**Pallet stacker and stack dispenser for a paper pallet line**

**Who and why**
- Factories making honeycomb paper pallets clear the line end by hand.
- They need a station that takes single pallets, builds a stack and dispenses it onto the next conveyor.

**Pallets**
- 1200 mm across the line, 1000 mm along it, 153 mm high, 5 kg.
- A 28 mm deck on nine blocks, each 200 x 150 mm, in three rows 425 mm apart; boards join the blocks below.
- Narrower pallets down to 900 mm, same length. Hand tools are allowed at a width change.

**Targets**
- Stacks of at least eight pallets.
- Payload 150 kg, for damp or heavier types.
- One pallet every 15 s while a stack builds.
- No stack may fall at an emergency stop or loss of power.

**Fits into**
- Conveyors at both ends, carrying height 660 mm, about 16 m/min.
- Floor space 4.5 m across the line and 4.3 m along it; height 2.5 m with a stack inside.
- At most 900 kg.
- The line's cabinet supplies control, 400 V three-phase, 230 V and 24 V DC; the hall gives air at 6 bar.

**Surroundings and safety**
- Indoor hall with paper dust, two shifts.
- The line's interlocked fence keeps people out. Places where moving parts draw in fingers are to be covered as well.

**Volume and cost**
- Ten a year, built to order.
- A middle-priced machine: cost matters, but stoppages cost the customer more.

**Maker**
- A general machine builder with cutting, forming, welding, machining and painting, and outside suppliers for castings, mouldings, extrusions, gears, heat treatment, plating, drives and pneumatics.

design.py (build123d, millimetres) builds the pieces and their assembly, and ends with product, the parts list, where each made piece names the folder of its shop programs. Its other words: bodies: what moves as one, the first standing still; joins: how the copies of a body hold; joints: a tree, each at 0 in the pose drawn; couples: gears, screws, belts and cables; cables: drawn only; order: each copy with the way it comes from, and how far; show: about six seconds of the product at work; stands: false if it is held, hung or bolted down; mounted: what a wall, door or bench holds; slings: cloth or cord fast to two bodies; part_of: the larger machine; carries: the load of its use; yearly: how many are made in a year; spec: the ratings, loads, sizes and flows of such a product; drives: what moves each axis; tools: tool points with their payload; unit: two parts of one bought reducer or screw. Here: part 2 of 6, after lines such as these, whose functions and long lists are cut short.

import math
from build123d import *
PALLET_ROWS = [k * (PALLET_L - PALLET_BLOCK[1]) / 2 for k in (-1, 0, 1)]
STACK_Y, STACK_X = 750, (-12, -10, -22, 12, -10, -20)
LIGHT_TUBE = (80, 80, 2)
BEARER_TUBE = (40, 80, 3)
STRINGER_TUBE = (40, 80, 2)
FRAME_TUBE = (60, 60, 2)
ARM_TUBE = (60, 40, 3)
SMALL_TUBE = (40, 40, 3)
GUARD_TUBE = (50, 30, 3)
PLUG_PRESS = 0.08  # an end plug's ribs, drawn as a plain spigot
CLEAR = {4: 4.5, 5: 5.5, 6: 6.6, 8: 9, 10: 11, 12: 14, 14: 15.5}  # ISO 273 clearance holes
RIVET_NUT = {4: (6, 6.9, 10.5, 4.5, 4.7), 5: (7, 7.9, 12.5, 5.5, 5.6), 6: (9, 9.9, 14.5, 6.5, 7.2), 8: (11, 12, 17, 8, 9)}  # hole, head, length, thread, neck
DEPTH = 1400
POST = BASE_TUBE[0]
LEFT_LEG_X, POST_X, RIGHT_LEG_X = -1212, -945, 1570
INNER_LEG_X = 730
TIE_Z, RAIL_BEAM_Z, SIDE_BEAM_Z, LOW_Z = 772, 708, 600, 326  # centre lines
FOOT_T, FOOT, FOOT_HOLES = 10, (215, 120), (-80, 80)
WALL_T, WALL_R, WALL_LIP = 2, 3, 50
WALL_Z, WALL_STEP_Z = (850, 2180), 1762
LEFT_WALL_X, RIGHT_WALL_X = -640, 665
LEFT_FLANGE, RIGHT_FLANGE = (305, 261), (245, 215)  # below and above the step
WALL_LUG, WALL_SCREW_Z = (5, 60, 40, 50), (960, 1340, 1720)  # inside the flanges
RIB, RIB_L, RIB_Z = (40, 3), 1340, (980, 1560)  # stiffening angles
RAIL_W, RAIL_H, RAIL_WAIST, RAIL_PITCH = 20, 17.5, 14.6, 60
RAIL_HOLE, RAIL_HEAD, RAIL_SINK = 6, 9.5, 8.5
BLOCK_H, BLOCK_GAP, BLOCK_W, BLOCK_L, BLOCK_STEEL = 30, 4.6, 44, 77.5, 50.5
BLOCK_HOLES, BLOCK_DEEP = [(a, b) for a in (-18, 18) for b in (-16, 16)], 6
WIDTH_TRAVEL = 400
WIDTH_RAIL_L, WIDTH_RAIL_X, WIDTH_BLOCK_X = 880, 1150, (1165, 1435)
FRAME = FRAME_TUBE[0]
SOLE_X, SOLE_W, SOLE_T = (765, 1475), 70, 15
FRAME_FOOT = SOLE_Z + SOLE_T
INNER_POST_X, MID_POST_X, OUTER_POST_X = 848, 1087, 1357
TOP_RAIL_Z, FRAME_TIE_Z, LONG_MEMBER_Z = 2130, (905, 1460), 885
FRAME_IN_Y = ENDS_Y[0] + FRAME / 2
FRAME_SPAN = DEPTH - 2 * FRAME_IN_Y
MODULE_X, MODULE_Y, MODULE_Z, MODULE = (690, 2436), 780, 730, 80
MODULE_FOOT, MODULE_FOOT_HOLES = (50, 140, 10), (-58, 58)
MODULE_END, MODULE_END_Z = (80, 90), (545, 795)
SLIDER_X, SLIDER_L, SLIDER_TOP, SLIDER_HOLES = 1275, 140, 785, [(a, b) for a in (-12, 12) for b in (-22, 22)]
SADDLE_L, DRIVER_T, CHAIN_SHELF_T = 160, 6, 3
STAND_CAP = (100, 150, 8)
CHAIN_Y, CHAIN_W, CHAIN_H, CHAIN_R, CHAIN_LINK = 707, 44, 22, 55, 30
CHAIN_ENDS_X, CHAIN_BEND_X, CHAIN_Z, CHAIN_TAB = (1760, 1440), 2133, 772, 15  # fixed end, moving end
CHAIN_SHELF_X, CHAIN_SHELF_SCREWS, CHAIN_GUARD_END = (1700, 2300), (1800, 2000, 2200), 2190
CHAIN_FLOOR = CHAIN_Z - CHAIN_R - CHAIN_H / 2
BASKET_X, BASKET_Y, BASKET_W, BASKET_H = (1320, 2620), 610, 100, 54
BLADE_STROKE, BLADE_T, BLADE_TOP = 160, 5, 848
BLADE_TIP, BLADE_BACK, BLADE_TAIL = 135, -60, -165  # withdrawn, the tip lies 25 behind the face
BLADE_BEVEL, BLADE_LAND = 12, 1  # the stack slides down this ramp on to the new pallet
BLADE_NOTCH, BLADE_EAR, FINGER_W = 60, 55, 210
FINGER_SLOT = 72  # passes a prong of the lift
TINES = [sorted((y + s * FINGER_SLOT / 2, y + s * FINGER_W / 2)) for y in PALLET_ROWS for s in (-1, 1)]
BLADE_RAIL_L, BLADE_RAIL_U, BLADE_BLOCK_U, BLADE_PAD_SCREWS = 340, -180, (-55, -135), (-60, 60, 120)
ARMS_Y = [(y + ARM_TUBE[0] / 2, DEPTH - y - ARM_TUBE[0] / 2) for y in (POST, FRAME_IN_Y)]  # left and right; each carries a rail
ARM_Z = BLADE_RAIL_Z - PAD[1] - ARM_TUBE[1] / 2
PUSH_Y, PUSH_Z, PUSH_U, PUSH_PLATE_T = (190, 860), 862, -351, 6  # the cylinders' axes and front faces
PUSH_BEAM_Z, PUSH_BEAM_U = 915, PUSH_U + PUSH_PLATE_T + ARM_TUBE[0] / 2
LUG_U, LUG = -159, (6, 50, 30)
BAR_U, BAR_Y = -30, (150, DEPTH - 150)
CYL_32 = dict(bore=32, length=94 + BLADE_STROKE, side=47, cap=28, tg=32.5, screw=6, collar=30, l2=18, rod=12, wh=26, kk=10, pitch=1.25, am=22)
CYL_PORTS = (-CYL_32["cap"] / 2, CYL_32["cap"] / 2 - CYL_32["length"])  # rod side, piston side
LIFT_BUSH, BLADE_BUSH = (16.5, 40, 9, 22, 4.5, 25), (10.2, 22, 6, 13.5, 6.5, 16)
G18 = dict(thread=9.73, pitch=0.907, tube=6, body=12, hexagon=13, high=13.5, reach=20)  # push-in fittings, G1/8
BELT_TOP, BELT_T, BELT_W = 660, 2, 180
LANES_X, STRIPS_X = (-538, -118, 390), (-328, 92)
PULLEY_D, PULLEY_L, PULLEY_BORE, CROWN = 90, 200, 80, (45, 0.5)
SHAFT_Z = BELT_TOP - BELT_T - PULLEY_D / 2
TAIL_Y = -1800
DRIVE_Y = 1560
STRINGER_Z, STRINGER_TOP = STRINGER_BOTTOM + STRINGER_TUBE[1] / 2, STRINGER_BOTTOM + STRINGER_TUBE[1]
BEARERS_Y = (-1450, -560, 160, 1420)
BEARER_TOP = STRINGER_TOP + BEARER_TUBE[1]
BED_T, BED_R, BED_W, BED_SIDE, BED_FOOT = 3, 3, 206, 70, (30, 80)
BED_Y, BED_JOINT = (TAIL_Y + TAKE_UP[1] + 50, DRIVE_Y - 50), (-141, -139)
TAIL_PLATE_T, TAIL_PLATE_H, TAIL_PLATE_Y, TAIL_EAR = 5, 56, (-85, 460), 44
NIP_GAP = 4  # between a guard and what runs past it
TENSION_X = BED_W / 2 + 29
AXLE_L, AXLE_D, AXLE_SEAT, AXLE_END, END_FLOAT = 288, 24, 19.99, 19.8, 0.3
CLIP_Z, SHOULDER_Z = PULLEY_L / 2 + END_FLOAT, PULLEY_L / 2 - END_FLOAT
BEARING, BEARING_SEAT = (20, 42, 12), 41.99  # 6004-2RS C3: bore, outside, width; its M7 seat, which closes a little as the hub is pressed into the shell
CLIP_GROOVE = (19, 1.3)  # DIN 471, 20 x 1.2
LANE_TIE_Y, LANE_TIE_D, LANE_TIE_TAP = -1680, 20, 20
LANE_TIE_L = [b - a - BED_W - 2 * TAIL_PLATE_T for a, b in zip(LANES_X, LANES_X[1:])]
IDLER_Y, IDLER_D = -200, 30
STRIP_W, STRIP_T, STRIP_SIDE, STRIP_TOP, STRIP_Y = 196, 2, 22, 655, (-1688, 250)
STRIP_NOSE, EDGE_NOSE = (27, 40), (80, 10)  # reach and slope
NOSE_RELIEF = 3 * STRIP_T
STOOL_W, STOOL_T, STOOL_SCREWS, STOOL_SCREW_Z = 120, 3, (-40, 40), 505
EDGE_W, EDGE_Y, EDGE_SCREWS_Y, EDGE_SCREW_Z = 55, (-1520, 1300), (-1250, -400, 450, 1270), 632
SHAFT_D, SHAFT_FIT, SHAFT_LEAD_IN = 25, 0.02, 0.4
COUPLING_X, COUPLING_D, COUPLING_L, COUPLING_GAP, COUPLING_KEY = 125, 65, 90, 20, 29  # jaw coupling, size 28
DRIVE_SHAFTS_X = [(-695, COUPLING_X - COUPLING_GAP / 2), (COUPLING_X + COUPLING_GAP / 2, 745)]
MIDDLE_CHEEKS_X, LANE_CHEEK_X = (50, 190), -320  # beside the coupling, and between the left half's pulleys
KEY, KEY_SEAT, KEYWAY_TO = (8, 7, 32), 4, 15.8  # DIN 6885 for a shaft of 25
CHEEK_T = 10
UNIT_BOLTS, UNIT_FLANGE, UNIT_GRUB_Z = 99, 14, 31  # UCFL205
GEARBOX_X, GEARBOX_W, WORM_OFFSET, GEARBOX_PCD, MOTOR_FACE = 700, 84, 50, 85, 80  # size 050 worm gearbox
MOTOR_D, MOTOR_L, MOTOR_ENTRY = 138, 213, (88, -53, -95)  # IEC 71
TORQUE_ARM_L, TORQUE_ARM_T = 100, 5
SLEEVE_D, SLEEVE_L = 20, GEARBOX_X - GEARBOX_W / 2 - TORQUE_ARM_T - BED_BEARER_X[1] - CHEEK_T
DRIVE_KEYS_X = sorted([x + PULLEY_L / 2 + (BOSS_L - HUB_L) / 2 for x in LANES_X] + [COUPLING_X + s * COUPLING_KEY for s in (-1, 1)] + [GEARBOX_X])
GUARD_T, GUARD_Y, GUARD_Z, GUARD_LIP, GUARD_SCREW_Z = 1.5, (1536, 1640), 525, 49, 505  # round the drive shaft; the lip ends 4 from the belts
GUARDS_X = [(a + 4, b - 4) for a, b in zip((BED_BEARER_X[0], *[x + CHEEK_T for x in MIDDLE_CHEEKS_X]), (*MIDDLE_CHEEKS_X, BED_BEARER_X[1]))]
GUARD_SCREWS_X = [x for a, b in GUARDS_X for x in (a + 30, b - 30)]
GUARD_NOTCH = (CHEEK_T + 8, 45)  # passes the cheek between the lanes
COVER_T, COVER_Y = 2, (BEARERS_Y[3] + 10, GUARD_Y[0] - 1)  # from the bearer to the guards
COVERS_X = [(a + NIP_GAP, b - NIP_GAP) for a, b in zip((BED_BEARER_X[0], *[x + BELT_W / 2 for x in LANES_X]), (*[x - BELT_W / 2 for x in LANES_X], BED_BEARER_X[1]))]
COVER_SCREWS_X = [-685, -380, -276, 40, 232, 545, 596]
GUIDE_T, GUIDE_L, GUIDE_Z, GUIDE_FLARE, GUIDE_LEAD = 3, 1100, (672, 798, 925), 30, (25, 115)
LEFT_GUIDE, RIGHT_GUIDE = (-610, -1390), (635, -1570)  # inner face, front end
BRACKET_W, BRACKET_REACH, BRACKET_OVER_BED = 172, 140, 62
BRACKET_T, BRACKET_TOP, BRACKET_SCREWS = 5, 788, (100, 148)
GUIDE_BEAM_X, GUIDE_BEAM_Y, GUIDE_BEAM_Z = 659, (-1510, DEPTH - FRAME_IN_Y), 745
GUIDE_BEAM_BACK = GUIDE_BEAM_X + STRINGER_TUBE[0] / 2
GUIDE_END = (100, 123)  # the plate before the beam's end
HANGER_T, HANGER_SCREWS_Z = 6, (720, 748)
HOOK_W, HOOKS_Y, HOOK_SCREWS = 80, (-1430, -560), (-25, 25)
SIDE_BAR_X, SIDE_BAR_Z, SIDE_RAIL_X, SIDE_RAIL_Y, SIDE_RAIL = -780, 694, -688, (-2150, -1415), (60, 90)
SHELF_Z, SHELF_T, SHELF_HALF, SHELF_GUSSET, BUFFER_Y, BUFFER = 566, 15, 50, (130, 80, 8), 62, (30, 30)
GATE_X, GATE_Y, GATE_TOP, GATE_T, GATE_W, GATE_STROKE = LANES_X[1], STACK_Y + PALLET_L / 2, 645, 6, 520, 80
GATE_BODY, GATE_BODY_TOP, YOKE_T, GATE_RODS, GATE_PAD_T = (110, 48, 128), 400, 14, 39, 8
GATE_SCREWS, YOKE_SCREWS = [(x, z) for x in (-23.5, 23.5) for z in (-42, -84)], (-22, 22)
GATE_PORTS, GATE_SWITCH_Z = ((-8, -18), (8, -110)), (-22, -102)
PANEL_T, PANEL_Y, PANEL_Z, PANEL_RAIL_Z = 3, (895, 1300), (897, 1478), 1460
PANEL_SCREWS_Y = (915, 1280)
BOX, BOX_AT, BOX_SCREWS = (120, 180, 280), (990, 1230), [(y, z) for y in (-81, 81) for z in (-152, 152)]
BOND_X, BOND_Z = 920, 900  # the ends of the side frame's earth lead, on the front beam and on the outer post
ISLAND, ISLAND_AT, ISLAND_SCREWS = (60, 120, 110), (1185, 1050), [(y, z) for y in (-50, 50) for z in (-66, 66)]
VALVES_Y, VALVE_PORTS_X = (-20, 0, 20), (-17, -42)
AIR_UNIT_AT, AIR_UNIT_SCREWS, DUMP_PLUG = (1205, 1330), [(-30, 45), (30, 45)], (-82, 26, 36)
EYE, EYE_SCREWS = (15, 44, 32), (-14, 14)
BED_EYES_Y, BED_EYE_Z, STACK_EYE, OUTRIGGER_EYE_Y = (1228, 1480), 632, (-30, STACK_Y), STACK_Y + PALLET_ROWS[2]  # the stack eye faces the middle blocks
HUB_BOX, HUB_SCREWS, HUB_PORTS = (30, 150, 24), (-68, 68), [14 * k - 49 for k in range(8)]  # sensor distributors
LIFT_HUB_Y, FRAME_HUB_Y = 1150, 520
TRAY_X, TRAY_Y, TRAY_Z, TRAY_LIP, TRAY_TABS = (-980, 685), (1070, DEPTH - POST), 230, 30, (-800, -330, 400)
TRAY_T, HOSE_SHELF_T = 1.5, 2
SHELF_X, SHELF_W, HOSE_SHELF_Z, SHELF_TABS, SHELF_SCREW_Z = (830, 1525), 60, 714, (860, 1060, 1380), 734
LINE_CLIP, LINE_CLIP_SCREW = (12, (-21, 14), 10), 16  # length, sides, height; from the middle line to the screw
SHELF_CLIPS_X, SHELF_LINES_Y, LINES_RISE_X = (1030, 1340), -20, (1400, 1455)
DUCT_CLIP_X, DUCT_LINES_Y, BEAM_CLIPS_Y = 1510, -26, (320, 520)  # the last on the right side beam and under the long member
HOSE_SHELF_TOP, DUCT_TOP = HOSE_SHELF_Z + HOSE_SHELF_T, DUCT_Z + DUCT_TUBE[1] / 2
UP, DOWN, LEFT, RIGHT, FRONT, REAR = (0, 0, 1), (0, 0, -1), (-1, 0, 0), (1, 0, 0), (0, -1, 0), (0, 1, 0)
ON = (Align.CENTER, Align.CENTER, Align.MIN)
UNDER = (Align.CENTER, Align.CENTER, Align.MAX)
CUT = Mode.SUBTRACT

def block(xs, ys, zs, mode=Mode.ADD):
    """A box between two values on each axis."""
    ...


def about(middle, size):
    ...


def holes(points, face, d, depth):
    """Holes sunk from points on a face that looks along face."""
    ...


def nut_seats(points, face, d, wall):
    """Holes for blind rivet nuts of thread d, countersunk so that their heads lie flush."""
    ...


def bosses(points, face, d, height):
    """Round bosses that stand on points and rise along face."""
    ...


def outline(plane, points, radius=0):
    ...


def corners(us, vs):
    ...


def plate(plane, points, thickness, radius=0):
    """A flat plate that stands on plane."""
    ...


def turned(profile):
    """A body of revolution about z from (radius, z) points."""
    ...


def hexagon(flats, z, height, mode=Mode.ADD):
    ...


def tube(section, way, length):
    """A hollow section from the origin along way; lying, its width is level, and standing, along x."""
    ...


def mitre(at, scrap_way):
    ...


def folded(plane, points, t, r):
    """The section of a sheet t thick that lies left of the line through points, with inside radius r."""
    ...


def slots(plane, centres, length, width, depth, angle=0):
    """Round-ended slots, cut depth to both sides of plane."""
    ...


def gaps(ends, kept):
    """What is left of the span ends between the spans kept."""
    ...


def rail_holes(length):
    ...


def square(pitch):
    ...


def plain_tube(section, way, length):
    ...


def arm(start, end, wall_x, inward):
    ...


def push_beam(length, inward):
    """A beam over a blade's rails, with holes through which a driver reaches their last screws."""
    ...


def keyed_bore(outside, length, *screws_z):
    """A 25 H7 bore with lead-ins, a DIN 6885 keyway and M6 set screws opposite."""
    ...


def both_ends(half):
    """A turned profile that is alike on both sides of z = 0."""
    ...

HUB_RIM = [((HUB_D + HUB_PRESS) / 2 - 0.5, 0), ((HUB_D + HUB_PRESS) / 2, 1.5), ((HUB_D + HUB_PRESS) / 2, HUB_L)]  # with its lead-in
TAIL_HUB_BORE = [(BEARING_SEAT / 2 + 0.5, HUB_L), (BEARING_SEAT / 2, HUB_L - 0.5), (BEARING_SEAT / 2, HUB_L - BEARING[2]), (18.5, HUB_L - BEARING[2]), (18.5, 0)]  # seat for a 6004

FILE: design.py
def make_tail_hub():
    with BuildPart() as part:
        turned(HUB_RIM + TAIL_HUB_BORE)
    return part.part


AXLE_PROFILE = [(AXLE_END / 2 - 1, AXLE_L / 2), (AXLE_END / 2, AXLE_L / 2 - 1), (AXLE_END / 2, PULLEY_L / 2 + 4), (AXLE_SEAT / 2, PULLEY_L / 2 + 3),
                (AXLE_SEAT / 2, SHOULDER_Z - BEARING[2]), (AXLE_D / 2, SHOULDER_Z - BEARING[2])]  # from the end inward; 20 g6 under the standing ring


def make_tail_axle():
    with BuildPart() as part:
        turned(both_ends([(0, AXLE_L / 2), *AXLE_PROFILE]))
        for s in (-1, 1):
            groove = corners((CLIP_GROOVE[0] / 2, AXLE_D), (s * CLIP_Z, s * (CLIP_Z + CLIP_GROOVE[1])))
            revolve(outline(Plane.XZ, groove), Axis.Z, mode=CUT)
        holes([(AXLE_D / 2, 0, z) for z in (-TENSION_X, TENSION_X)], RIGHT, 8, AXLE_D)
    return part.part


def lane_tie(length):
    """Keeps the tails of two lanes apart."""
    with BuildPart() as part:
        Cylinder(LANE_TIE_D / 2, length, align=ON)
        holes([(0, 0, 0)], DOWN, 8, LANE_TIE_TAP)
        holes([(0, 0, length)], UP, 8, LANE_TIE_TAP)
    return part.part


def make_short_lane_tie():
    return lane_tie(LANE_TIE_L[0])


def make_long_lane_tie():
    return lane_tie(LANE_TIE_L[1])


DRIVE_SHAFTS = [(b - a, [x - a for x in DRIVE_KEYS_X if a < x < b]) for a, b in DRIVE_SHAFTS_X]  # length, key seats


def keyed_shaft(length, keys):
    """Along z from 0, with DIN 6885 key seats on its +x side."""
    with BuildPart() as part:
        Cylinder((SHAFT_D - SHAFT_FIT) / 2, length, align=ON)
        chamfer(part.edges().filter_by(GeomType.CIRCLE), SHAFT_LEAD_IN)
        slots(Plane.YZ.offset(SHAFT_D / 2), [(0, z) for z in keys], KEY[2], KEY[0], KEY_SEAT, 90)
    return part.part


def make_left_drive_shaft():
    return keyed_shaft(*DRIVE_SHAFTS[0])


def make_right_drive_shaft():
    return keyed_shaft(*DRIVE_SHAFTS[1])


GEARBOX_SCREWS = square(GEARBOX_PCD / math.sqrt(2))


def make_torque_arm():
    """Fits the side flange of a size 050 worm gearbox."""
    with BuildPart() as part:
        plate(Plane.YZ, [(48, -48), (48, 48), (-48, 48), (-TORQUE_ARM_L - 18, 15), (-TORQUE_ARM_L - 18, -15), (-48, -48)], TORQUE_ARM_T, 12)
        holes([(0, 0, 0)], LEFT, 55, TORQUE_ARM_T)
        holes([(0, y, z) for y, z in GEARBOX_SCREWS], LEFT, CLEAR[8], TORQUE_ARM_T)
        holes([(0, -TORQUE_ARM_L, 0)], LEFT, CLEAR[10], TORQUE_ARM_T)
    return part.part


def make_torque_sleeve():
    with BuildPart() as part:
        Cylinder(SLEEVE_D / 2, SLEEVE_L, align=ON)
        Hole(CLEAR[10] / 2)
    return part.part


def drive_guard(left, right):
    """A trough round the drive shaft, its top cut back at each belt."""
    root, (front, rear) = BEARERS_Y[3] + BEARER_TUBE[0] / 2, GUARD_Y
    section = [(front, STRIP_TOP - GUARD_T), (rear, STRIP_TOP - GUARD_T), (rear, GUARD_Z), (root, GUARD_Z), (root, GUARD_SCREW_Z - 14)]
    with BuildPart() as part:
        extrude(folded(Plane.YZ.offset(left), section, GUARD_T, 2), right - left, dir=RIGHT)
        for x in [lane for lane in LANES_X if left < lane < right]:
            block(about(x, BED_W), (front, rear - GUARD_LIP), (SHAFT_Z, BELT_TOP), CUT)
        if left < LANE_CHEEK_X < right:
            block(about(LANE_CHEEK_X + CHEEK_T / 2, GUARD_NOTCH[0]), (root, root + GUARD_NOTCH[1]), (STRINGER_TOP, GUARD_Z), CUT)
        holes([(x, root, GUARD_SCREW_Z) for x in GUARD_SCREWS_X if left < x < right], FRONT, CLEAR[6], GUARD_T)
    return part.part


def make_left_guard():
    return drive_guard(*GUARDS_X[0])


def make_middle_guard():
    return drive_guard(*GUARDS_X[1])


def make_right_guard():
    return drive_guard(*GUARDS_X[2])


def drive_cover(left, right):
    """Closes the trough's front and top beside the lanes; cut back round the beds and their feet."""
    start, (front, rear), top = BEARERS_Y[3] - 10, COVER_Y, STRIP_TOP - COVER_T
    back = front + COVER_T
    with BuildPart() as part:
        extrude(folded(Plane.YZ.offset(left), [(start, BEARER_TOP), (back, BEARER_TOP), (back, top), (rear, top)], COVER_T, 2), right - left, dir=RIGHT)
        for x in [lane for lane in LANES_X if left - BED_W < lane < right + BED_W]:
            block(about(x, BED_W + 2 * NIP_GAP), (start, BED_Y[1] + 2), (BEARER_TOP, STRIP_TOP), CUT)
            block(about(x, BED_W + 2 * BED_FOOT[0] + 4), (start, back), (BEARER_TOP, BEARER_TOP + BED_T + NIP_GAP), CUT)
        holes([(x, BEARERS_Y[3], BEARER_TOP + COVER_T) for x in COVER_SCREWS_X if left < x < right], UP, CLEAR[6], COVER_T)
    return part.part


def make_left_cover():
    return drive_cover(*COVERS_X[0])


def make_eye_cover():
    """Notched for the exit eye's beam and for its cable."""
    side = LANES_X[1] - BED_W / 2
    with BuildPart() as part:
        add(drive_cover(*COVERS_X[1]))
        block((side - EYE[0], side), about(BED_EYES_Y[1], 30), (STRIP_TOP - 2 * COVER_T, STRIP_TOP), CUT)
        block((side - 11, side), (COVER_Y[0], COVER_Y[0] + COVER_T), (BEARER_TOP, BEARER_TOP + 22), CUT)
    return part.part


def make_coupling_cover():
    return drive_cover(*COVERS_X[2])


def make_right_cover():
    return drive_cover(*COVERS_X[3])


def nose(xs, root, reach, slope):
    """A strip's front end, bent down at y = root so that no pallet catches on it."""
    side = [(root + NOSE_RELIEF, 0), (root, 0), (root - reach, -reach * math.tan(math.radians(slope)))]
    extrude(folded(Plane.YZ.offset(xs[0]), side, STRIP_T, STRIP_T), xs[1] - xs[0], dir=RIGHT)


def make_grey_strip():
    half = STRIP_W / 2
    with BuildPart() as part:
        extrude(folded(Plane.XZ.offset(-NOSE_RELIEF), [(half, -STRIP_SIDE), (half, 0), (-half, 0), (-half, -STRIP_SIDE)], STRIP_T, STRIP_T), STRIP_Y[1] - STRIP_Y[0] - NOSE_RELIEF, dir=REAR)
        nose(about(0, STRIP_W - 2 * NOSE_RELIEF), 0, *STRIP_NOSE)
    return part.part


def make_strip_stool():
    top = STRIP_TOP - STRIP_T - STOOL_SCREW_Z
    with BuildPart() as part:
        extrude(folded(Plane.YZ, [(0, -15), (0, top), (-35, top)], STOOL_T, STOOL_T), STOOL_W / 2, both=True)
        holes([(x, 0, 0) for x in STOOL_SCREWS], REAR, CLEAR[6], STOOL_T)
    return part.part


def make_edge_strip():
    """Its leg is cut back where the tail plate lies, and its top where the lift's prongs rise."""
    with BuildPart() as part:
        extrude(folded(Plane.XZ.offset(-EDGE_Y[0] - NOSE_RELIEF), [(EDGE_W, 0), (0, 0), (0, -35)], STRIP_T, STRIP_T), EDGE_Y[1] - EDGE_Y[0] - NOSE_RELIEF, dir=REAR)
        nose((NOSE_RELIEF, EDGE_W), EDGE_Y[0], *EDGE_NOSE)
        block((0, NOSE_RELIEF), (EDGE_Y[0], TAIL_Y + TAIL_PLATE_Y[1] + 10), (-35, 0), CUT)
        for y in PALLET_ROWS:
            block((0, EDGE_W), about(STACK_Y + y, FINGER_SLOT), (-5 * STRIP_T, 0), CUT)
        holes([(0, y, EDGE_SCREW_Z - STRIP_TOP) for y in EDGE_SCREWS_Y], LEFT, CLEAR[6], STRIP_T)
    return part.part


def make_right_guide():
    bottom, fold, top = GUIDE_Z
    lean = (top - fold) * math.tan(math.radians(GUIDE_FLARE))
    with BuildPart() as part:
        extrude(folded(Plane.XZ, [(lean, top - bottom), (0, fold - bottom), (0, 0)], GUIDE_T, 4), GUIDE_L, dir=REAR)
        extrude(folded(Plane.XY, [(0, 0), (0, -10), (GUIDE_LEAD[0], -GUIDE_LEAD[1])], GUIDE_T, 4), fold - bottom - 8, dir=UP)  # lead-in
    return part.part


def make_left_guide():
    with BuildPart() as part:
        add(make_right_guide())
        mirror(about=Plane.YZ, mode=Mode.REPLACE)
    return part.part


def make_left_guide_bracket():
    """Stands on a bearer in two slots, and reaches over the bed's foot."""
    with BuildPart() as part:
        extrude(folded(Plane.YZ, [(-BRACKET_REACH, BRACKET_TOP - BEARER_TOP), (-BRACKET_REACH, 0), (20, 0)], BRACKET_T, 8), BRACKET_W, dir=RIGHT)
        block((0, BRACKET_OVER_BED), (-BRACKET_REACH, 20), (0, GUIDE_Z[0] - BEARER_TOP), CUT)
        slots(Plane.XY, [(x, 0) for x in BRACKET_SCREWS], 26, CLEAR[6], BRACKET_T)
    return part.part


def make_right_guide_bracket():
    """Hooks the right guide over its beam."""
    top, reach = STRINGER_TUBE[1] / 2, GUIDE_BEAM_BACK - RIGHT_GUIDE[0] - GUIDE_T
    with BuildPart() as part:
        extrude(folded(Plane.XZ, [(-reach, top), (0, top), (0, -15)], GUIDE_T, GUIDE_T), HOOK_W / 2, both=True)
        holes([(0, y, 0) for y in HOOK_SCREWS], LEFT, CLEAR[6], GUIDE_T)
    return part.part


def make_guide_end_plate():
    with BuildPart() as part:
        plate(Plane.XZ, corners((0, GUIDE_END[0]), (0, GUIDE_END[1])), GUIDE_T, 2)
    return part.part


def make_guide_beam():
    """Carries the right guide, and behind it leads the pallet on under the wall."""
    w, _, wall = STRINGER_TUBE
    with BuildPart() as part:
        tube(STRINGER_TUBE, REAR, GUIDE_BEAM_Y[1] - GUIDE_BEAM_Y[0])
        nut_seats([(w / 2, y + dy - GUIDE_BEAM_Y[0], 0) for y in HOOKS_Y for dy in HOOK_SCREWS], RIGHT, 6, wall)
        nut_seats([(w / 2, y - GUIDE_BEAM_Y[0], z - GUIDE_BEAM_Z) for y in ARMS_Y[1] for z in HANGER_SCREWS_Z], RIGHT, 8, wall)
    return part.part


def make_beam_hanger():
    """Closes the nose of a right arm and takes the guide beam."""
    with BuildPart() as part:
        plate(Plane.YZ, corners(about(0, ARM_TUBE[0]), (GUIDE_BEAM_Z - STRINGER_TUBE[1] / 2, ARM_Z + ARM_TUBE[1] / 2 - 1)), HANGER_T, 4)
        holes([(0, 0, z) for z in HANGER_SCREWS_Z], LEFT, CLEAR[8], HANGER_T)
    return part.part


# ---------------------------------------------------------------- side frame and width drive

def make_sole_plate():
    with BuildPart() as part:
        block((0, SOLE_X[1] - SOLE_X[0]), (FRAME / 2 - SOLE_W, FRAME / 2), about(0, SOLE_T))
        holes([(x + a - SOLE_X[0], b, SOLE_T / 2) for x in WIDTH_BLOCK_X for a, b in BLOCK_HOLES], UP, CLEAR[5], SOLE_T)
    return part.part


def make_outer_post():
    with BuildPart() as part:
        tube(FRAME_TUBE, UP, TOP_RAIL_Z - FRAME_FOOT + FRAME)
        mitre((0, 0, TOP_RAIL_Z - FRAME_FOOT), (-1, 0, 1))
        nut_seats([(0, -FRAME / 2, BOND_Z - FRAME_FOOT)], FRONT, 6, FRAME_TUBE[2])
    return part.part


def make_middle_post():
    return plain_tube(FRAME_TUBE, UP, TOP_RAIL_Z - FRAME / 2 - FRAME_FOOT)


def make_inner_post():
    bottom = FRAME_TIE_Z[0] - FRAME / 2
    with BuildPart() as part:
        tube(FRAME_TUBE, UP, TOP_RAIL_Z - FRAME / 2 - bottom)
        nut_seats([(-FRAME / 2, 0, z - bottom) for z in WALL_SCREW_Z], LEFT, 6, FRAME_TUBE[2])
    return part.part


def make_top_rail():
    with BuildPart() as part:
        tube(FRAME_TUBE, RIGHT, OUTER_POST_X - INNER_POST_X + 2 * FRAME)
        mitre((OUTER_POST_X - INNER_POST_X + FRAME / 2, 0, 0), (1, 0, -1))
    return part.part


def make_frame_tie():
    return plain_tube(FRAME_TUBE, RIGHT, MID_POST_X - INNER_POST_X - FRAME)


def make_top_member():
    return plain_tube(FRAME_TUBE, REAR, FRAME_SPAN)


def make_long_member():
    with BuildPart() as part:
        tube(FRAME_TUBE, REAR, FRAME_SPAN)
        nut_seats([(0, FRAME_HUB_Y + y - FRAME_IN_Y, FRAME / 2) for y in HUB_SCREWS], UP, 4, FRAME_TUBE[2])
        nut_seats([(LINE_CLIP_SCREW, y - FRAME_IN_Y, -FRAME / 2) for y in BEAM_CLIPS_Y], DOWN, 4, FRAME_TUBE[2])
    return part.part


def make_cylinder_beam():
    with BuildPart() as part:
        push_beam(FRAME_SPAN, -1)
    return part.part


def make_right_arm():
    return arm(GUIDE_BEAM_BACK + HANGER_T, WIDTH_BLOCK_X[0] + 35, RIGHT_WALL_X, -1)


def make_driver_bracket():
    """Ties the side frame to the module's slider."""
    x = OUTER_POST_X - FRAME / 2 - SLIDER_X
    with BuildPart() as part:
        extrude(folded(Plane.XZ, [(-26, 0), (x, 0), (x, LONG_MEMBER_Z + 15 - SLIDER_TOP)], DRIVER_T, 8), 35, both=True)
        holes([(a, b, 0) for a, b in SLIDER_HOLES], DOWN, CLEAR[6], DRIVER_T)
    return part.part


def make_driver_gusset():
    x, top = OUTER_POST_X - FRAME / 2 - SLIDER_X - DRIVER_T, LONG_MEMBER_Z - SLIDER_TOP
    with BuildPart() as part:
        plate(Plane.XZ.offset(-DRIVER_T / 2), [(-22, 0), (x - 10, 0), (x, 10), (x, top), (x - 10, top), (-22, 10)], DRIVER_T)
    return part.part


def make_chain_guard():
    start = OUTER_POST_X + FRAME / 2
    with BuildPart() as part:
        tube(GUARD_TUBE, RIGHT, CHAIN_GUARD_END - start)
        nut_seats([(CHAIN_ENDS_X[1] - CHAIN_TAB - start, y, -GUARD_TUBE[1] / 2) for y in (-13, 13)], DOWN, 5, GUARD_TUBE[2])
    return part.part


def make_chain_shelf():
    with BuildPart() as part:
        extrude(folded(Plane.YZ.offset(CHAIN_SHELF_X[0]), [(-60, -CHAIN_SHELF_T), (0, -CHAIN_SHELF_T), (0, MODULE_Z + 10 - CHAIN_FLOOR)], CHAIN_SHELF_T, 3), CHAIN_SHELF_X[1] - CHAIN_SHELF_X[0], dir=RIGHT)
        holes([(x, 0, MODULE_Z - CHAIN_FLOOR) for x in CHAIN_SHELF_SCREWS], REAR, CLEAR[6], CHAIN_SHELF_T)
        nut_seats([(CHAIN_ENDS_X[0] - CHAIN_TAB, CHAIN_Y + y - MODULE_Y + MODULE / 2, 0) for y in (-13, 13)], UP, 5, CHAIN_SHELF_T)
    return part.part


def make_stand():
    return plain_tube(LIGHT_TUBE, UP, MODULE_END_Z[0] - STAND_CAP[2] - FOOT_T)


def make_stand_cap():
    with BuildPart() as part:
        plate(Plane.XY, corners(about(0, STAND_CAP[0]), about(0, STAND_CAP[1])), STAND_CAP[2], 6)
        holes([(0, y, 0) for y in MODULE_FOOT_HOLES], DOWN, 6, STAND_CAP[2])
    return part.part


def make_basket_arm():
    with BuildPart() as part:
        tube(SMALL_TUBE, REAR, MODULE_Y - POST / 2 - BASKET_Y + BASKET_W / 2)
        nut_seats([(0, BASKET_W / 2, SMALL_TUBE[1] / 2)], UP, 6, SMALL_TUBE[2])
    return part.part


# ---------------------------------------------------------------- blades and walls

def blade(inward, rails_y, notches, ground):
    """x is u on the left and -u on the right. Tails reach back to the rail blocks and the cylinders."""
    tails = [(rails_y[0] - 24, PUSH_Y[0] + 35), about(PUSH_Y[1], 70), (rails_y[1] - 60, rails_y[1] + 24)]
    edge = [(BLADE_TIP, 0), *[p for a, b in notches for p in ((BLADE_TIP, a), (BLADE_NOTCH, a), (BLADE_NOTCH, b), (BLADE_TIP, b))], (BLADE_TIP, DEPTH)]
    back = [(BLADE_BACK, 0), *[p for a, b in tails for p in ((BLADE_BACK, a), (BLADE_TAIL, a), (BLADE_TAIL, b), (BLADE_BACK, b))], (BLADE_BACK, DEPTH)]
    ramp = [(BLADE_TIP, BLADE_LAND), (BLADE_TIP, BLADE_T), (BLADE_TIP - (BLADE_T - BLADE_LAND) / math.tan(math.radians(BLADE_BEVEL)), BLADE_T)]
    with BuildPart() as part:
        plate(Plane.XY, [(inward * u, y) for u, y in edge + back[::-1]][::inward], BLADE_T, 6)
        holes([(inward * u + a, y + b, 0) for u in BLADE_BLOCK_U for y in rails_y for a, b in BLOCK_HOLES], DOWN, CLEAR[5], BLADE_T)
        if ground:
            extrude(outline(Plane.XZ, [(inward * u, z) for u, z in ramp][::inward]), DEPTH, dir=REAR, mode=CUT)
    return part.part


def make_left_blade(ground=True):
    return blade(1, ARMS_Y[0], [], ground)


def make_right_blade(ground=True):
    """A finger of two tines under each row of pallet blocks."""
    return blade(-1, ARMS_Y[1], gaps((BLADE_EAR, DEPTH - BLADE_EAR), [(STACK_Y + a, STACK_Y + b) for a, b in TINES]), ground)


def make_finger_bar():
    return plain_tube(SMALL_TUBE, REAR, BAR_Y[1] - BAR_Y[0])


def make_rod_lug():
    with BuildPart() as part:
        plate(Plane.YZ, corners(about(0, LUG[1]), (0, LUG[2])), LUG[0], 2)
        holes([(0, 0, PUSH_Z - BLADE_TOP)], LEFT, BLADE_BUSH[5], LUG[0])
    return part.part


def wall(span, flange, eye):
    """The face lies on x = 0 and the flanges reach to -x, span apart inside."""
    bottom, top = WALL_Z
    half, corner = span / 2 + WALL_T, WALL_R + WALL_T
    with BuildPart() as part:
        extrude(folded(Plane.XY.offset(bottom), [(-flange[0], -half), (0, -half), (0, half), (-flange[0], half)], WALL_T, WALL_R), top - 2 * corner - bottom, dir=UP)
        extrude(folded(Plane.XZ, [(0, top - 2 * corner), (0, top), (-WALL_LIP, top)], WALL_T, WALL_R), half - 2 * corner, both=True)
        block((-flange[0], -flange[1]), (-half, half), (WALL_STEP_Z, top), CUT)
        if eye:
            nut_seats([(STACK_EYE[0], STACK_EYE[1] + y - DEPTH / 2, top) for y in EYE_SCREWS], UP, 4, WALL_T)
    return part.part


def make_left_wall():
    return wall(DEPTH, LEFT_FLANGE, eye=True)


def make_right_wall():
    return wall(FRAME_SPAN + 2 * FRAME, RIGHT_FLANGE, eye=False)


def make_wall_lug():
    """Its heel is welded inside a flange; the slot reaches the middle of either size of post."""
    t, length, heel, height = WALL_LUG
    with BuildPart() as part:
        extrude(folded(Plane.XY, [(0, length), (0, 0), (heel, 0)], t, t), height / 2, both=True)
        slots(Plane.YZ, [((POST + FRAME) / 4, 0)], 22, CLEAR[6], t)
    return part.part


def make_wall_rib():
    leg, t = RIB
    with BuildPart() as part:
        block((0, leg), about(0, RIB_L), (0, leg))
        block((t, leg), about(0, RIB_L), (t, leg), CUT)
    return part.part


# ---------------------------------------------------------------- panel and cable ways

def on_panel(at, offsets):
    return [(at[0] + y, at[1] + z) for y, z in offsets]


PANEL_TAPS = on_panel(BOX_AT, BOX_SCREWS) + on_panel(ISLAND_AT, ISLAND_SCREWS) + on_panel(AIR_UNIT_AT, AIR_UNIT_SCREWS)


def make_control_panel():
    with BuildPart() as part:
        plate(Plane.YZ, corners(PANEL_Y, PANEL_Z), PANEL_T, 6)
        holes([(0, y, z) for y in PANEL_SCREWS_Y for z in (PUSH_BEAM_Z, PANEL_RAIL_Z)], LEFT, CLEAR[6], PANEL_T)
        nut_seats([(0, y, z) for y, z in PANEL_TAPS], LEFT, 5, PANEL_T)
    return part.part


def make_cable_tray():
    top = LOW_Z + 14
    with BuildPart() as part:
        section = [(TRAY_Y[0], TRAY_Z + TRAY_LIP), (TRAY_Y[0], TRAY_Z), (TRAY_Y[1], TRAY_Z), (TRAY_Y[1], top)]
        extrude(folded(Plane.YZ.offset(TRAY_X[0]), section, TRAY_T, 2), TRAY_X[1] - TRAY_X[0], dir=RIGHT)
        for xs in gaps(TRAY_X, [about(x, 60) for x in TRAY_TABS]):
            block(xs, TRAY_Y, (TRAY_Z + TRAY_LIP, top), CUT)
        holes([(x, TRAY_Y[1], LOW_Z) for x in TRAY_TABS], REAR, CLEAR[6], TRAY_T)
    return part.part


def make_hose_shelf():
    """The right blade's air tubes and the side frame's earth lead are clipped to it, on their way to the energy chain."""
    top = SHELF_SCREW_Z + 10
    with BuildPart() as part:
        extrude(folded(Plane.YZ.offset(SHELF_X[0]), [(-SHELF_W, HOSE_SHELF_Z), (0, HOSE_SHELF_Z), (0, top)], HOSE_SHELF_T, 2), SHELF_X[1] - SHELF_X[0], dir=RIGHT)
        for xs in gaps(SHELF_X, [about(x, 24) for x in SHELF_TABS]):
            block(xs, (-7, 0), (HOSE_SHELF_Z, top), CUT)
        holes([(x, 0, SHELF_SCREW_Z) for x in SHELF_TABS], REAR, CLEAR[6], HOSE_SHELF_T)
        nut_seats([(x, SHELF_LINES_Y - LINE_CLIP_SCREW, HOSE_SHELF_TOP) for x in SHELF_CLIPS_X], UP, 4, HOSE_SHELF_T)
    return part.part


# ---------------------------------------------------------------- bought: fasteners

CAP_HEAD = {4: (7, 3), 5: (8.5, 4), 6: (10, 5), 8: (13, 6), 10: (16, 8)}  # ISO 4762: head, key
BUTTON_HEAD = {5: (9.5, 2.75, 3.8, 3), 6: (10.5, 3.3, 4.2, 4)}  # ISO 7380: head, its height, its flat, key
HEX_HEAD = {6: (10, 4), 8: (13, 5.3), 14: (21, 8.8)}  # ISO 4017: flats, height


def shank(d, length):
    return [(0, -length), (d / 2 - 0.6, -length), (d / 2, 0.6 - length), (d / 2, 0)]


def make_cap_screw(d, length):
    head, key = CAP_HEAD[d]
    with BuildPart() as part:
        turned([*shank(d, length), (head / 2, 0), (head / 2, 0.9 * d), (head / 2 - 0.1 * d, d), (0, d)])
        hexagon(key, 0.45 * d, d, CUT)
    return part.part


def make_button_screw(length, d=6):
    head, height, flat, key = BUTTON_HEAD[d]
    with BuildPart() as part:
        turned([*shank(d, length), (0, 0)])
        with BuildSketch(Plane.XZ):
            with BuildLine():
                Polyline((flat / 2, height), (0, height), (0, 0), (head / 2, 0), (head / 2, 0.5))
                RadiusArc((head / 2, 0.5), (flat / 2, height), -d)
            make_face()
        revolve(axis=Axis.Z)
        hexagon(key, 1.3, 3, CUT)
    return part.part


def make_hex_bolt(d, length):
    with BuildPart() as part:
        turned([*shank(d, length), (0, 0)])
        hexagon(HEX_HEAD[d][0], 0, HEX_HEAD[d][1])
    return part.part


def make_nut(d, flats, height):
    with BuildPart() as part:
        hexagon(flats, 0, height)
        Hole(d / 2)
    return part.part


def make_lock_nut():
    """ISO 7040, M14."""
    with BuildPart() as part:
        hexagon(21, 0, 12.8)
        turned([(0, 12.8), (9.85, 12.8), (9.85, 15.5), (8.4, 17), (0, 17)])
        Hole(7)
    return part.part


def make_washer(bore, outside, t):
    with BuildPart() as part:
        turned(corners((bore / 2, outside / 2), (0, t)))
    return part.part

def make_rivet_nut(d):
    hole, head, length, thread, neck = RIVET_NUT[d]
    with BuildPart() as part:  # it fills its hole, but keeps its length as sold and has no folded collar
        turned([(neck / 2, 0), (neck / 2, thread - length), (d / 2, thread - length), (d / 2, -length), (hole / 2, -length), (hole / 2, (hole - head) / 2), (head / 2, 0)])
    return part.part


def make_set_screw(length):
    """ISO 4026, M6."""
    with BuildPart() as part:
        turned([*shank(6, length), (0, 0)])
        hexagon(3, -0.39 * length, length, CUT)
    return part.part


def make_anchor(height):
    """The part of an M12 floor anchor that stands above the concrete."""
    with BuildPart() as part:
        Cylinder(6, height, align=ON)
        chamfer(part.edges().group_by(Axis.Z)[-1], 1)
    return part.part


def make_key():
    with BuildPart() as part:
        with BuildSketch():
            SlotOverall(KEY[2], KEY[0])
        extrude(amount=KEY[1])
        chamfer(part.edges().filter_by(Plane.XY), 0.3)
    return part.part


def make_circlip():
    with BuildPart() as part:
        with BuildSketch():
            with Locations((0, 0.5)):
                Circle(11.6)
            with Locations((0, -10.5)):
                RectangleRounded(11.6, 5.6, 1)
            Circle(CLIP_GROOVE[0] / 2, mode=CUT)
            Rectangle(3.6, 20, align=(Align.CENTER, Align.MAX), mode=CUT)
            with Locations((-3.8, -10.9), (3.8, -10.9)):
                Circle(1, mode=CUT)
        extrude(amount=1.2)
    return part.part


def ring(bore, outside, width):
    with BuildPart() as part:
        Cylinder(outside / 2, width, align=ON)
        Hole(bore / 2)
        chamfer(part.edges().filter_by(GeomType.CIRCLE), 0.5)
    return part.part


def make_bearing_inner():
    return ring(BEARING[0], 27, BEARING[2])


def make_bearing_outer():
    return ring(27.1, BEARING[1], BEARING[2])


def make_plug(section, head):
    w, h, wall = section
    with BuildPart() as part:
        plate(Plane.XY, corners(about(0, w), about(0, h)), head, 2 * wall)
        fillet(part.edges().group_by(Axis.Z)[-1], 2)
        plate(Plane.XY.offset(-17), corners(about(0, w - 2 * wall + PLUG_PRESS), about(0, h - 2 * wall + PLUG_PRESS)), 17, wall + PLUG_PRESS / 2)
        block(about(0, w - 2 * wall - 5), about(0, h - 2 * wall - 5), (-17, head - 4), CUT)
    return part.part


def make_buffer():
    """Stands 1 under the lowered carriage, and takes it when the rod is uncoupled."""
    with BuildPart() as part:
        Cylinder(BUFFER[0] / 2, BUFFER[1], align=ON)
        fillet(part.edges().group_by(Axis.Z)[-1], 3)
        Cylinder(4, 12, align=UNDER)
    return part.part


# ---------------------------------------------------------------- bought: guides and bearings

def rail_section(play):
    w, n, h = RAIL_W / 2 + play, RAIL_WAIST / 2 + play, RAIL_H
    half = [(w, -play), (w, h * 0.45), (n, h * 0.58), (n, h * 0.68), (w, h * 0.8), (w, h * 0.95 + play), (w - h * 0.05, h + play)]
    return outline(Plane.YZ, half + [(-y, z) for y, z in half[::-1]])


def make_rail(length):
    with BuildPart() as part:
        extrude(rail_section(0), length / 2, both=True)
        with Locations(*[(x, 0, RAIL_H) for x in rail_holes(length)]):
            CounterBoreHole(RAIL_HOLE / 2, RAIL_HEAD / 2, RAIL_SINK)
    return part.part


def make_rail_block():
    with BuildPart() as part:
        block(about(0, BLOCK_STEEL), about(0, BLOCK_W), (BLOCK_GAP, BLOCK_H))
        block(about(0, BLOCK_L), about(0, BLOCK_W - 1.4), (BLOCK_GAP, BLOCK_H - 1.3))  # end caps with their seals
        extrude(rail_section(0.15), BLOCK_L, both=True, mode=CUT)
        holes([(a, b, BLOCK_H) for a, b in BLOCK_HOLES], UP, 5, BLOCK_DEEP)
    return part.part


def make_flange_unit():
    """The housing of a UCFL205 with its outer ring."""
    with BuildPart() as part:
        with BuildSketch():
            Circle(34)
            with GridLocations(UNIT_BOLTS, 0, 2, 1):
                Circle(15.5)
            Polygon((55.3, -14.3), (55.3, 14.3), (12.7, 31.5), (-12.7, 31.5), (-55.3, 14.3), (-55.3, -14.3), (-12.7, -31.5), (12.7, -31.5), align=None)
        extrude(amount=UNIT_FLANGE)
        bosses([(0, 0, UNIT_FLANGE)], UP, 63, 12)
        bosses([(0, 28, 20)], REAR, 6, 6)  # grease nipple
        Hole(33.8 / 2)
        holes([(x, 0, 0) for x in about(0, UNIT_BOLTS)], DOWN, 16, UNIT_FLANGE)
    return part.part


def make_flange_unit_ring():
    with BuildPart() as part:
        with Locations((0, 0, 1.7)):
            add(ring(SHAFT_D, 33.7, 34.1))
        holes([(0, 17, UNIT_GRUB_Z)], REAR, 6, 10)
    return part.part


def make_shaft_coupling():
    """Two hubs and the elastic spider between their jaws, drawn as one"""
    with BuildPart() as part:
        Cylinder(COUPLING_D / 2, COUPLING_L, align=ON)
        chamfer(part.edges().filter_by(GeomType.CIRCLE), 1)
        revolve(outline(Plane.XZ, corners((COUPLING_D / 2 - 1, COUPLING_D), about(COUPLING_L / 2, COUPLING_GAP))), Axis.Z, mode=CUT)
        keyed_bore(COUPLING_D, COUPLING_L, *about(COUPLING_L / 2, 2 * COUPLING_KEY))
    return part.part


def make_belt():
    with BuildPart() as part:
        with BuildSketch(Plane.YZ):
            SlotCenterToCenter(DRIVE_Y - TAIL_Y, PULLEY_D + 2 * BELT_T)
            SlotCenterToCenter(DRIVE_Y - TAIL_Y, PULLEY_D, mode=CUT)
        extrude(amount=BELT_W / 2, both=True)
    return part.part


IDLER_HALF = BED_W / 2 - BED_T


def make_idler():
    with BuildPart() as part:
        turned(both_ends([(IDLER_D / 2, IDLER_HALF - 2), (6.05, IDLER_HALF - 2), (6.05, IDLER_HALF - 14), (IDLER_D / 2 - 1.5, IDLER_HALF - 14)]))
    return part.part


def make_idler_axle():
    with BuildPart() as part:
        Cylinder(6, 2 * IDLER_HALF)
        Cylinder(7.5, 2 * IDLER_HALF - 28.2)
        for face in (UP, DOWN):
            holes([(0, 0, face[2] * IDLER_HALF)], face, 6, 14)
    return part.part


def make_side_rail():
    """Aluminium profile 60 x 90 with slots of 8."""
    w, h = SIDE_RAIL
    with BuildPart() as part:
        with BuildSketch(Plane.XZ):
            RectangleRounded(w, h, 3, align=(Align.CENTER, Align.MIN))
            with Locations(Location((0, 0), 0), Location((0, h), 180), *[Location((s * w / 2, z), s * 90) for s in (-1, 1) for z in (h / 4, 3 * h / 4)]):
                Polygon((-4, 0), (4, 0), (4, 2.5), (8, 2.5), (8, 11.5), (-8, 11.5), (-8, 2.5), (-4, 2.5), align=None, mode=CUT)
            with Locations((0, h / 2)):
                RectangleRounded(w - 29, h - 29, 3, mode=CUT)
                RectangleRounded(w - 6, 22, 3, mode=CUT)
        extrude(amount=SIDE_RAIL_Y[0] - SIDE_RAIL_Y[1])
    return part.part


def make_side_rail_cap():
    w, h = SIDE_RAIL
    with BuildPart() as part:
        plate(Plane.XZ.offset(-6), corners(about(0, w), (0, h)), 6, 3)
        plate(Plane.XZ, corners(about(0, w - 28.94), about(h / 2, h - 28.94)), 10, 3)
    return part.part


def make_slot_nut():
    with BuildPart() as part:
        block(about(0, 15), about(0, 22), (-8.5, -2.5))
        Hole(3)
    return part.part


# ---------------------------------------------------------------- bought: pneumatics

def cylinder_body(c):
    """Barrel and caps; the front face lies on z = 0 and the rod points to +z."""
    side, length, cap = c["side"], c["length"], c["cap"]
    for z in (-cap, -length):
        plate(Plane.XY.offset(z), corners(about(0, side), about(0, side)), cap, side / 10)
    barrel = outline(Plane.XY.offset(-cap), corners(about(0, side - 3), about(0, side - 3)), side / 8)
    extrude(barrel, length - 2 * cap, dir=DOWN)
    with Locations((0, 0, -length / 2)):
        with PolarLocations(side / 2 - 1.5, 4):
            Box(8, 5, length - 2 * cap, mode=CUT)  # switch slots
    bosses([(0, 0, 0)], UP, c["collar"], c["l2"])
    holes([(0, 0, -cap)], UP, c["bore"], length - 2 * cap)
    holes([(0, 0, c["l2"])], UP, c["rod"] + 0.2, c["l2"] + cap)
    holes([(x, y, 0) for x, y in square(c["tg"])], UP, c["screw"], 16)


def piston_rod(c, bottom, piston):
    """Drawn fully in."""
    bosses([(0, 0, bottom)], UP, c["bore"] - 0.2, piston)
    bosses([(0, 0, bottom)], UP, c["rod"], c["wh"] - bottom)
    turned([(0, c["wh"]), (c["kk"] / 2, c["wh"]), (c["kk"] / 2, c["wh"] + c["am"] - 1), (c["kk"] / 2 - 1, c["wh"] + c["am"]), (0, c["wh"] + c["am"])])
    for s in (-1, 1):  # spanner flats
        block((s * 0.42 * c["rod"], s * c["rod"]), about(0, c["rod"]), (c["wh"] - 7, c["wh"]), CUT)


def make_blade_cylinder():
    """The ports face +y."""
    c, port = CYL_32, G18["thread"]
    side, length = c["side"], c["length"]
    with BuildPart() as part:
        cylinder_body(c)
        bosses([(0, 0, -length)], DOWN, c["collar"], 4)
        holes([(x, y, -length) for x, y in square(c["tg"])], DOWN, c["screw"], 16)
        holes([(0, side / 2, z) for z in CYL_PORTS], REAR, port, 10)
        for z, face in zip(CYL_PORTS, (UP, DOWN)):  # air ways from the ports into the bore
            holes([(0, side / 2, z)], REAR, port / 2, (side - c["bore"]) / 2 + 7)
            holes([(0, c["bore"] / 2 - 4, z)], face, c["screw"] - 1, c["cap"] / 2)
    return part.part


def make_blade_rod():
    c = CYL_32
    with BuildPart() as part:
        piston_rod(c, c["cap"] - c["length"] + 0.1, c["length"] - BLADE_STROKE - 2 * c["cap"] - 0.2)
    return part.part


def make_fitting(f, ways):
    """A swivelling push-in fitting: an elbow with one way, a tee with two."""
    with BuildPart() as part:
        Cylinder(f["thread"] / 2, 7, align=UNDER)
        hexagon(f["hexagon"], 0, 5)
        bosses([(0, 0, 5)], UP, f["body"], f["high"] + f["body"] / 2 - 4)
        for way in ways:
            bosses([(0, 0, f["high"])], way, f["tube"] + 5, f["reach"])
        for way in ways:
            holes([(way[0] * f["reach"], 0, f["high"])], way, f["tube"] + 0.2, 12)
            holes([(way[0] * f["reach"], 0, f["high"])], way, f["tube"] - 2.5, f["reach"])
        holes([(0, 0, -7)], DOWN, f["tube"] - 1, f["high"] + 11)
    return part.part


def make_cylinder_switch():
    """Lies in a slot along x; its lead leaves along +z."""
    with BuildPart() as part:
        block(about(0, 26), about(0, 5), (-4, 1.5))
    return part.part


def make_gate_cylinder():
    """A guided cylinder; its top face lies on z = 0."""
    w, d, h = GATE_BODY
    with BuildPart() as part:
        plate(Plane.XY.offset(-h), corners(about(0, w), about(0, d)), h, 3)
        holes([(0, 0, -20)], UP, 32, GATE_STROKE + 18.2)
        holes([(0, 0, 0)], UP, 12.2, 20)
        holes([(x, 0, 0) for x in (-GATE_RODS, GATE_RODS)], UP, 16.1, h)
        holes([(x, d / 2, z) for x, z in GATE_SCREWS], REAR, CLEAR[6], d)
        holes([(x, -d / 2, z) for x, z in GATE_PORTS], FRONT, G18["thread"], 8)
        block((w / 2 - 4, w / 2), about(0, 5), (-h, 0), CUT)  # switch slot
    return part.part


def make_gate_yoke():
    with BuildPart() as part:
        plate(Plane.XY.offset(2), corners(about(0, GATE_BODY[0] - 4), about(0, GATE_BODY[1] - 6)), YOKE_T - 2, 3)
        bosses([(x, 0, 2) for x in (-GATE_RODS, GATE_RODS)], DOWN, 16, GATE_BODY[2] + 20)
        bosses([(0, 0, 2)], DOWN, 12, GATE_STROKE + 24)
        bosses([(0, 0, -GATE_STROKE - 20.1)], DOWN, 31.8, 18)
        holes([(x, 0, YOKE_T) for x in YOKE_SCREWS], UP, 8, YOKE_T)
    return part.part


def ears(points):
    """Fixing ears of a unit that hangs on the panel, toward -x."""
    for y, z in points:
        block((-3, 0), about(y, 18), (z + math.copysign(8, z), z - math.copysign(22, z)))
    holes([(0, y, z) for y, z in points], RIGHT, CLEAR[5], 3)


def make_valve_island():
    """Left and right blade 5/2 with two coils, so that they stay as they are without current; gate 5/2 with spring return."""
    d, w, h = ISLAND
    with BuildPart() as part:
        block((-d + 6, 0), about(0, w), about(0, h))
        for y in VALVES_Y:
            block((-d - 22, -d + 6), about(y, 18), about(0, h - 10))
        ears(ISLAND_SCREWS)
        ports = [(x, y, -h / 2) for x in VALVE_PORTS_X for y in VALVES_Y]
        bosses(ports, DOWN, 14, 8)
        holes([(x, y, z - 8) for x, y, z in ports], DOWN, G18["tube"] + 0.2, 14)
        bosses([(-30, y, h / 2) for y in (-30, 0, 30)], UP, 20, 18)  # multipole plug, silencer, supply
        holes([(-30, -30, h / 2 + 18)], UP, 9.2, 14)
        holes([(-30, 30, h / 2 + 18)], UP, 10.2, 14)
    return part.part


def make_air_unit():
    """Filter regulator with its gauge, and the soft-start and dump valve with its coil and plug."""
    with BuildPart() as part:
        block((-60, 0), (-50, 50), (-28, 28))
        ears(AIR_UNIT_SCREWS)
        bosses([(-32, -24, -28)], DOWN, 42, 85)
        fillet(part.edges().group_by(Axis.Z)[0], 12)
        bosses([(-36, 0, 28)], UP, 34, 50)
        bosses([(-60, -24, 0)], LEFT, 42, 22)
        block((-95, -60), (12, 40), (-14, 14))
        bosses([DUMP_PLUG], DOWN, 15, 22)
        holes([DUMP_PLUG], UP, 5.2, 12)
        for face in (FRONT, REAR):
            holes([(-30, face[1] * 50, 0)], face, 10.2, 14)
    return part.part


def make_air_coupler():
    with BuildPart() as part:
        turned([(5.1, 0), (9, 0), (9, 18), (12, 20), (12, 50), (4, 50), (4, 12), (5.1, 12)])
    return part.part


# ---------------------------------------------------------------- bought: motors

def make_gearbox():
    """The output axis is x; the worm stands upright behind it."""
    with BuildPart() as part:
        plate(Plane.YZ.offset(-GEARBOX_W / 2), corners((-60, 84), (-60, 60)), GEARBOX_W, 10)
        bosses([(0, WORM_OFFSET, -60)], DOWN, 60, MOTOR_FACE - 60)
        bosses([(0, WORM_OFFSET, -MOTOR_FACE)], UP, 105, 9)
        holes([(GEARBOX_W / 2, 0, 0)], RIGHT, 40.1, GEARBOX_W)
        holes([(12.1, 0, 0)], RIGHT, 84, 24.2)
        holes([(0, WORM_OFFSET, 25.1)], UP, 30, 50.2)
        holes([(0, WORM_OFFSET, 46)], UP, 14.1, MOTOR_FACE + 46)
        holes([(-GEARBOX_W / 2, y, z) for y, z in GEARBOX_SCREWS], LEFT, 8, 14)
    return part.part


def make_worm_wheel():
    """The wheel on its hollow shaft."""
    with BuildPart() as part:
        Cylinder(20, GEARBOX_W + 8)
        Cylinder(37.5, 24)
        Hole(SHAFT_D / 2)
        block((0, KEYWAY_TO), about(0, KEY[0]), about(0, GEARBOX_W + 8), CUT)
    return part.part


def make_belt_motor():
    """IEC 71 B14: the flange lies on z = 0 and the terminal box faces +x."""
    with BuildPart() as part:
        Cylinder(105 / 2, 37, align=UNDER)
        with BuildSketch(Plane.XY.offset(-37)):
            Circle(MOTOR_D / 2 - 8)
            with PolarLocations(MOTOR_D / 2 - 6, 24):
                Rectangle(12, 2.5)
        extrude(amount=-121)
        block((55, 112), about(0, 94), about(MOTOR_ENTRY[2], 94))
        bosses([MOTOR_ENTRY], REAR, 22, 8)
        holes([MOTOR_ENTRY], FRONT, 12.2, 16)
        holes([(0, 0, -50)], UP, 66, 90)
        Hole(14.1 / 2)
    return part.part


def make_motor_cowl():
    with BuildPart() as part:
        bosses([(0, 0, -MOTOR_L)], UP, MOTOR_D, 55)
        fillet(part.edges().group_by(Axis.Z)[0], 7)
        holes([(0, 0, 55 - MOTOR_L)], UP, MOTOR_D - 8, 52)
        with Locations((0, 0, -MOTOR_L)):
            with PolarLocations(40, 10):
                Cylinder(10, 8, mode=CUT)  # air inlet
    return part.part


def make_motor_rotor():
    """Fan, rotor and worm on one shaft."""
    with BuildPart() as part:
        bosses([(0, 0, 15 - MOTOR_L)], UP, 14, MOTOR_L + MOTOR_FACE + 30)
        bosses([(0, 0, MOTOR_FACE - 25)], UP, 24, 50)
        bosses([(0, 0, -135)], UP, 65, 80)
        with Locations((0, 0, 28 - MOTOR_L)):
            with PolarLocations(27, 6):
                Box(48, 3, 22)
    return part.part


def make_module_profile():
    """Along x about the lead screw's axis, with a bearing in each end, the slider's slot and two feet."""
    x0, x1 = MODULE_X
    with BuildPart() as part:
        plate(Plane.YZ.offset(x0), corners(about(0, MODULE), about(0, MODULE)), x1 - x0, 4)
        block((x0 + 40, x1 - 40), about(0, 60), about(0, 60), CUT)
        block((SLIDER_X - WIDTH_TRAVEL - SLIDER_L / 2 - 5, SLIDER_X + SLIDER_L / 2 + 5), about(0, 24), (0, MODULE), CUT)
        for s in (-1, 1):
            block((x0, x1), about(s * MODULE / 2, 8), about(22, 6), CUT)  # switch slots
        holes([(x1, 0, 0)], RIGHT, 15.1, x1 - x0 - 10)
        for x in (INNER_LEG_X, RIGHT_LEG_X):
            block(about(x, MODULE_FOOT[0]), about(0, MODULE_FOOT[1]), (-MODULE / 2 - MODULE_FOOT[2], -MODULE / 2))
            holes([(x, y, -MODULE / 2) for y in MODULE_FOOT_HOLES], UP, CLEAR[6], MODULE_FOOT[2])
        holes([(x, -MODULE / 2, 0) for x in CHAIN_SHELF_SCREWS], FRONT, 6, 10)
    return part.part
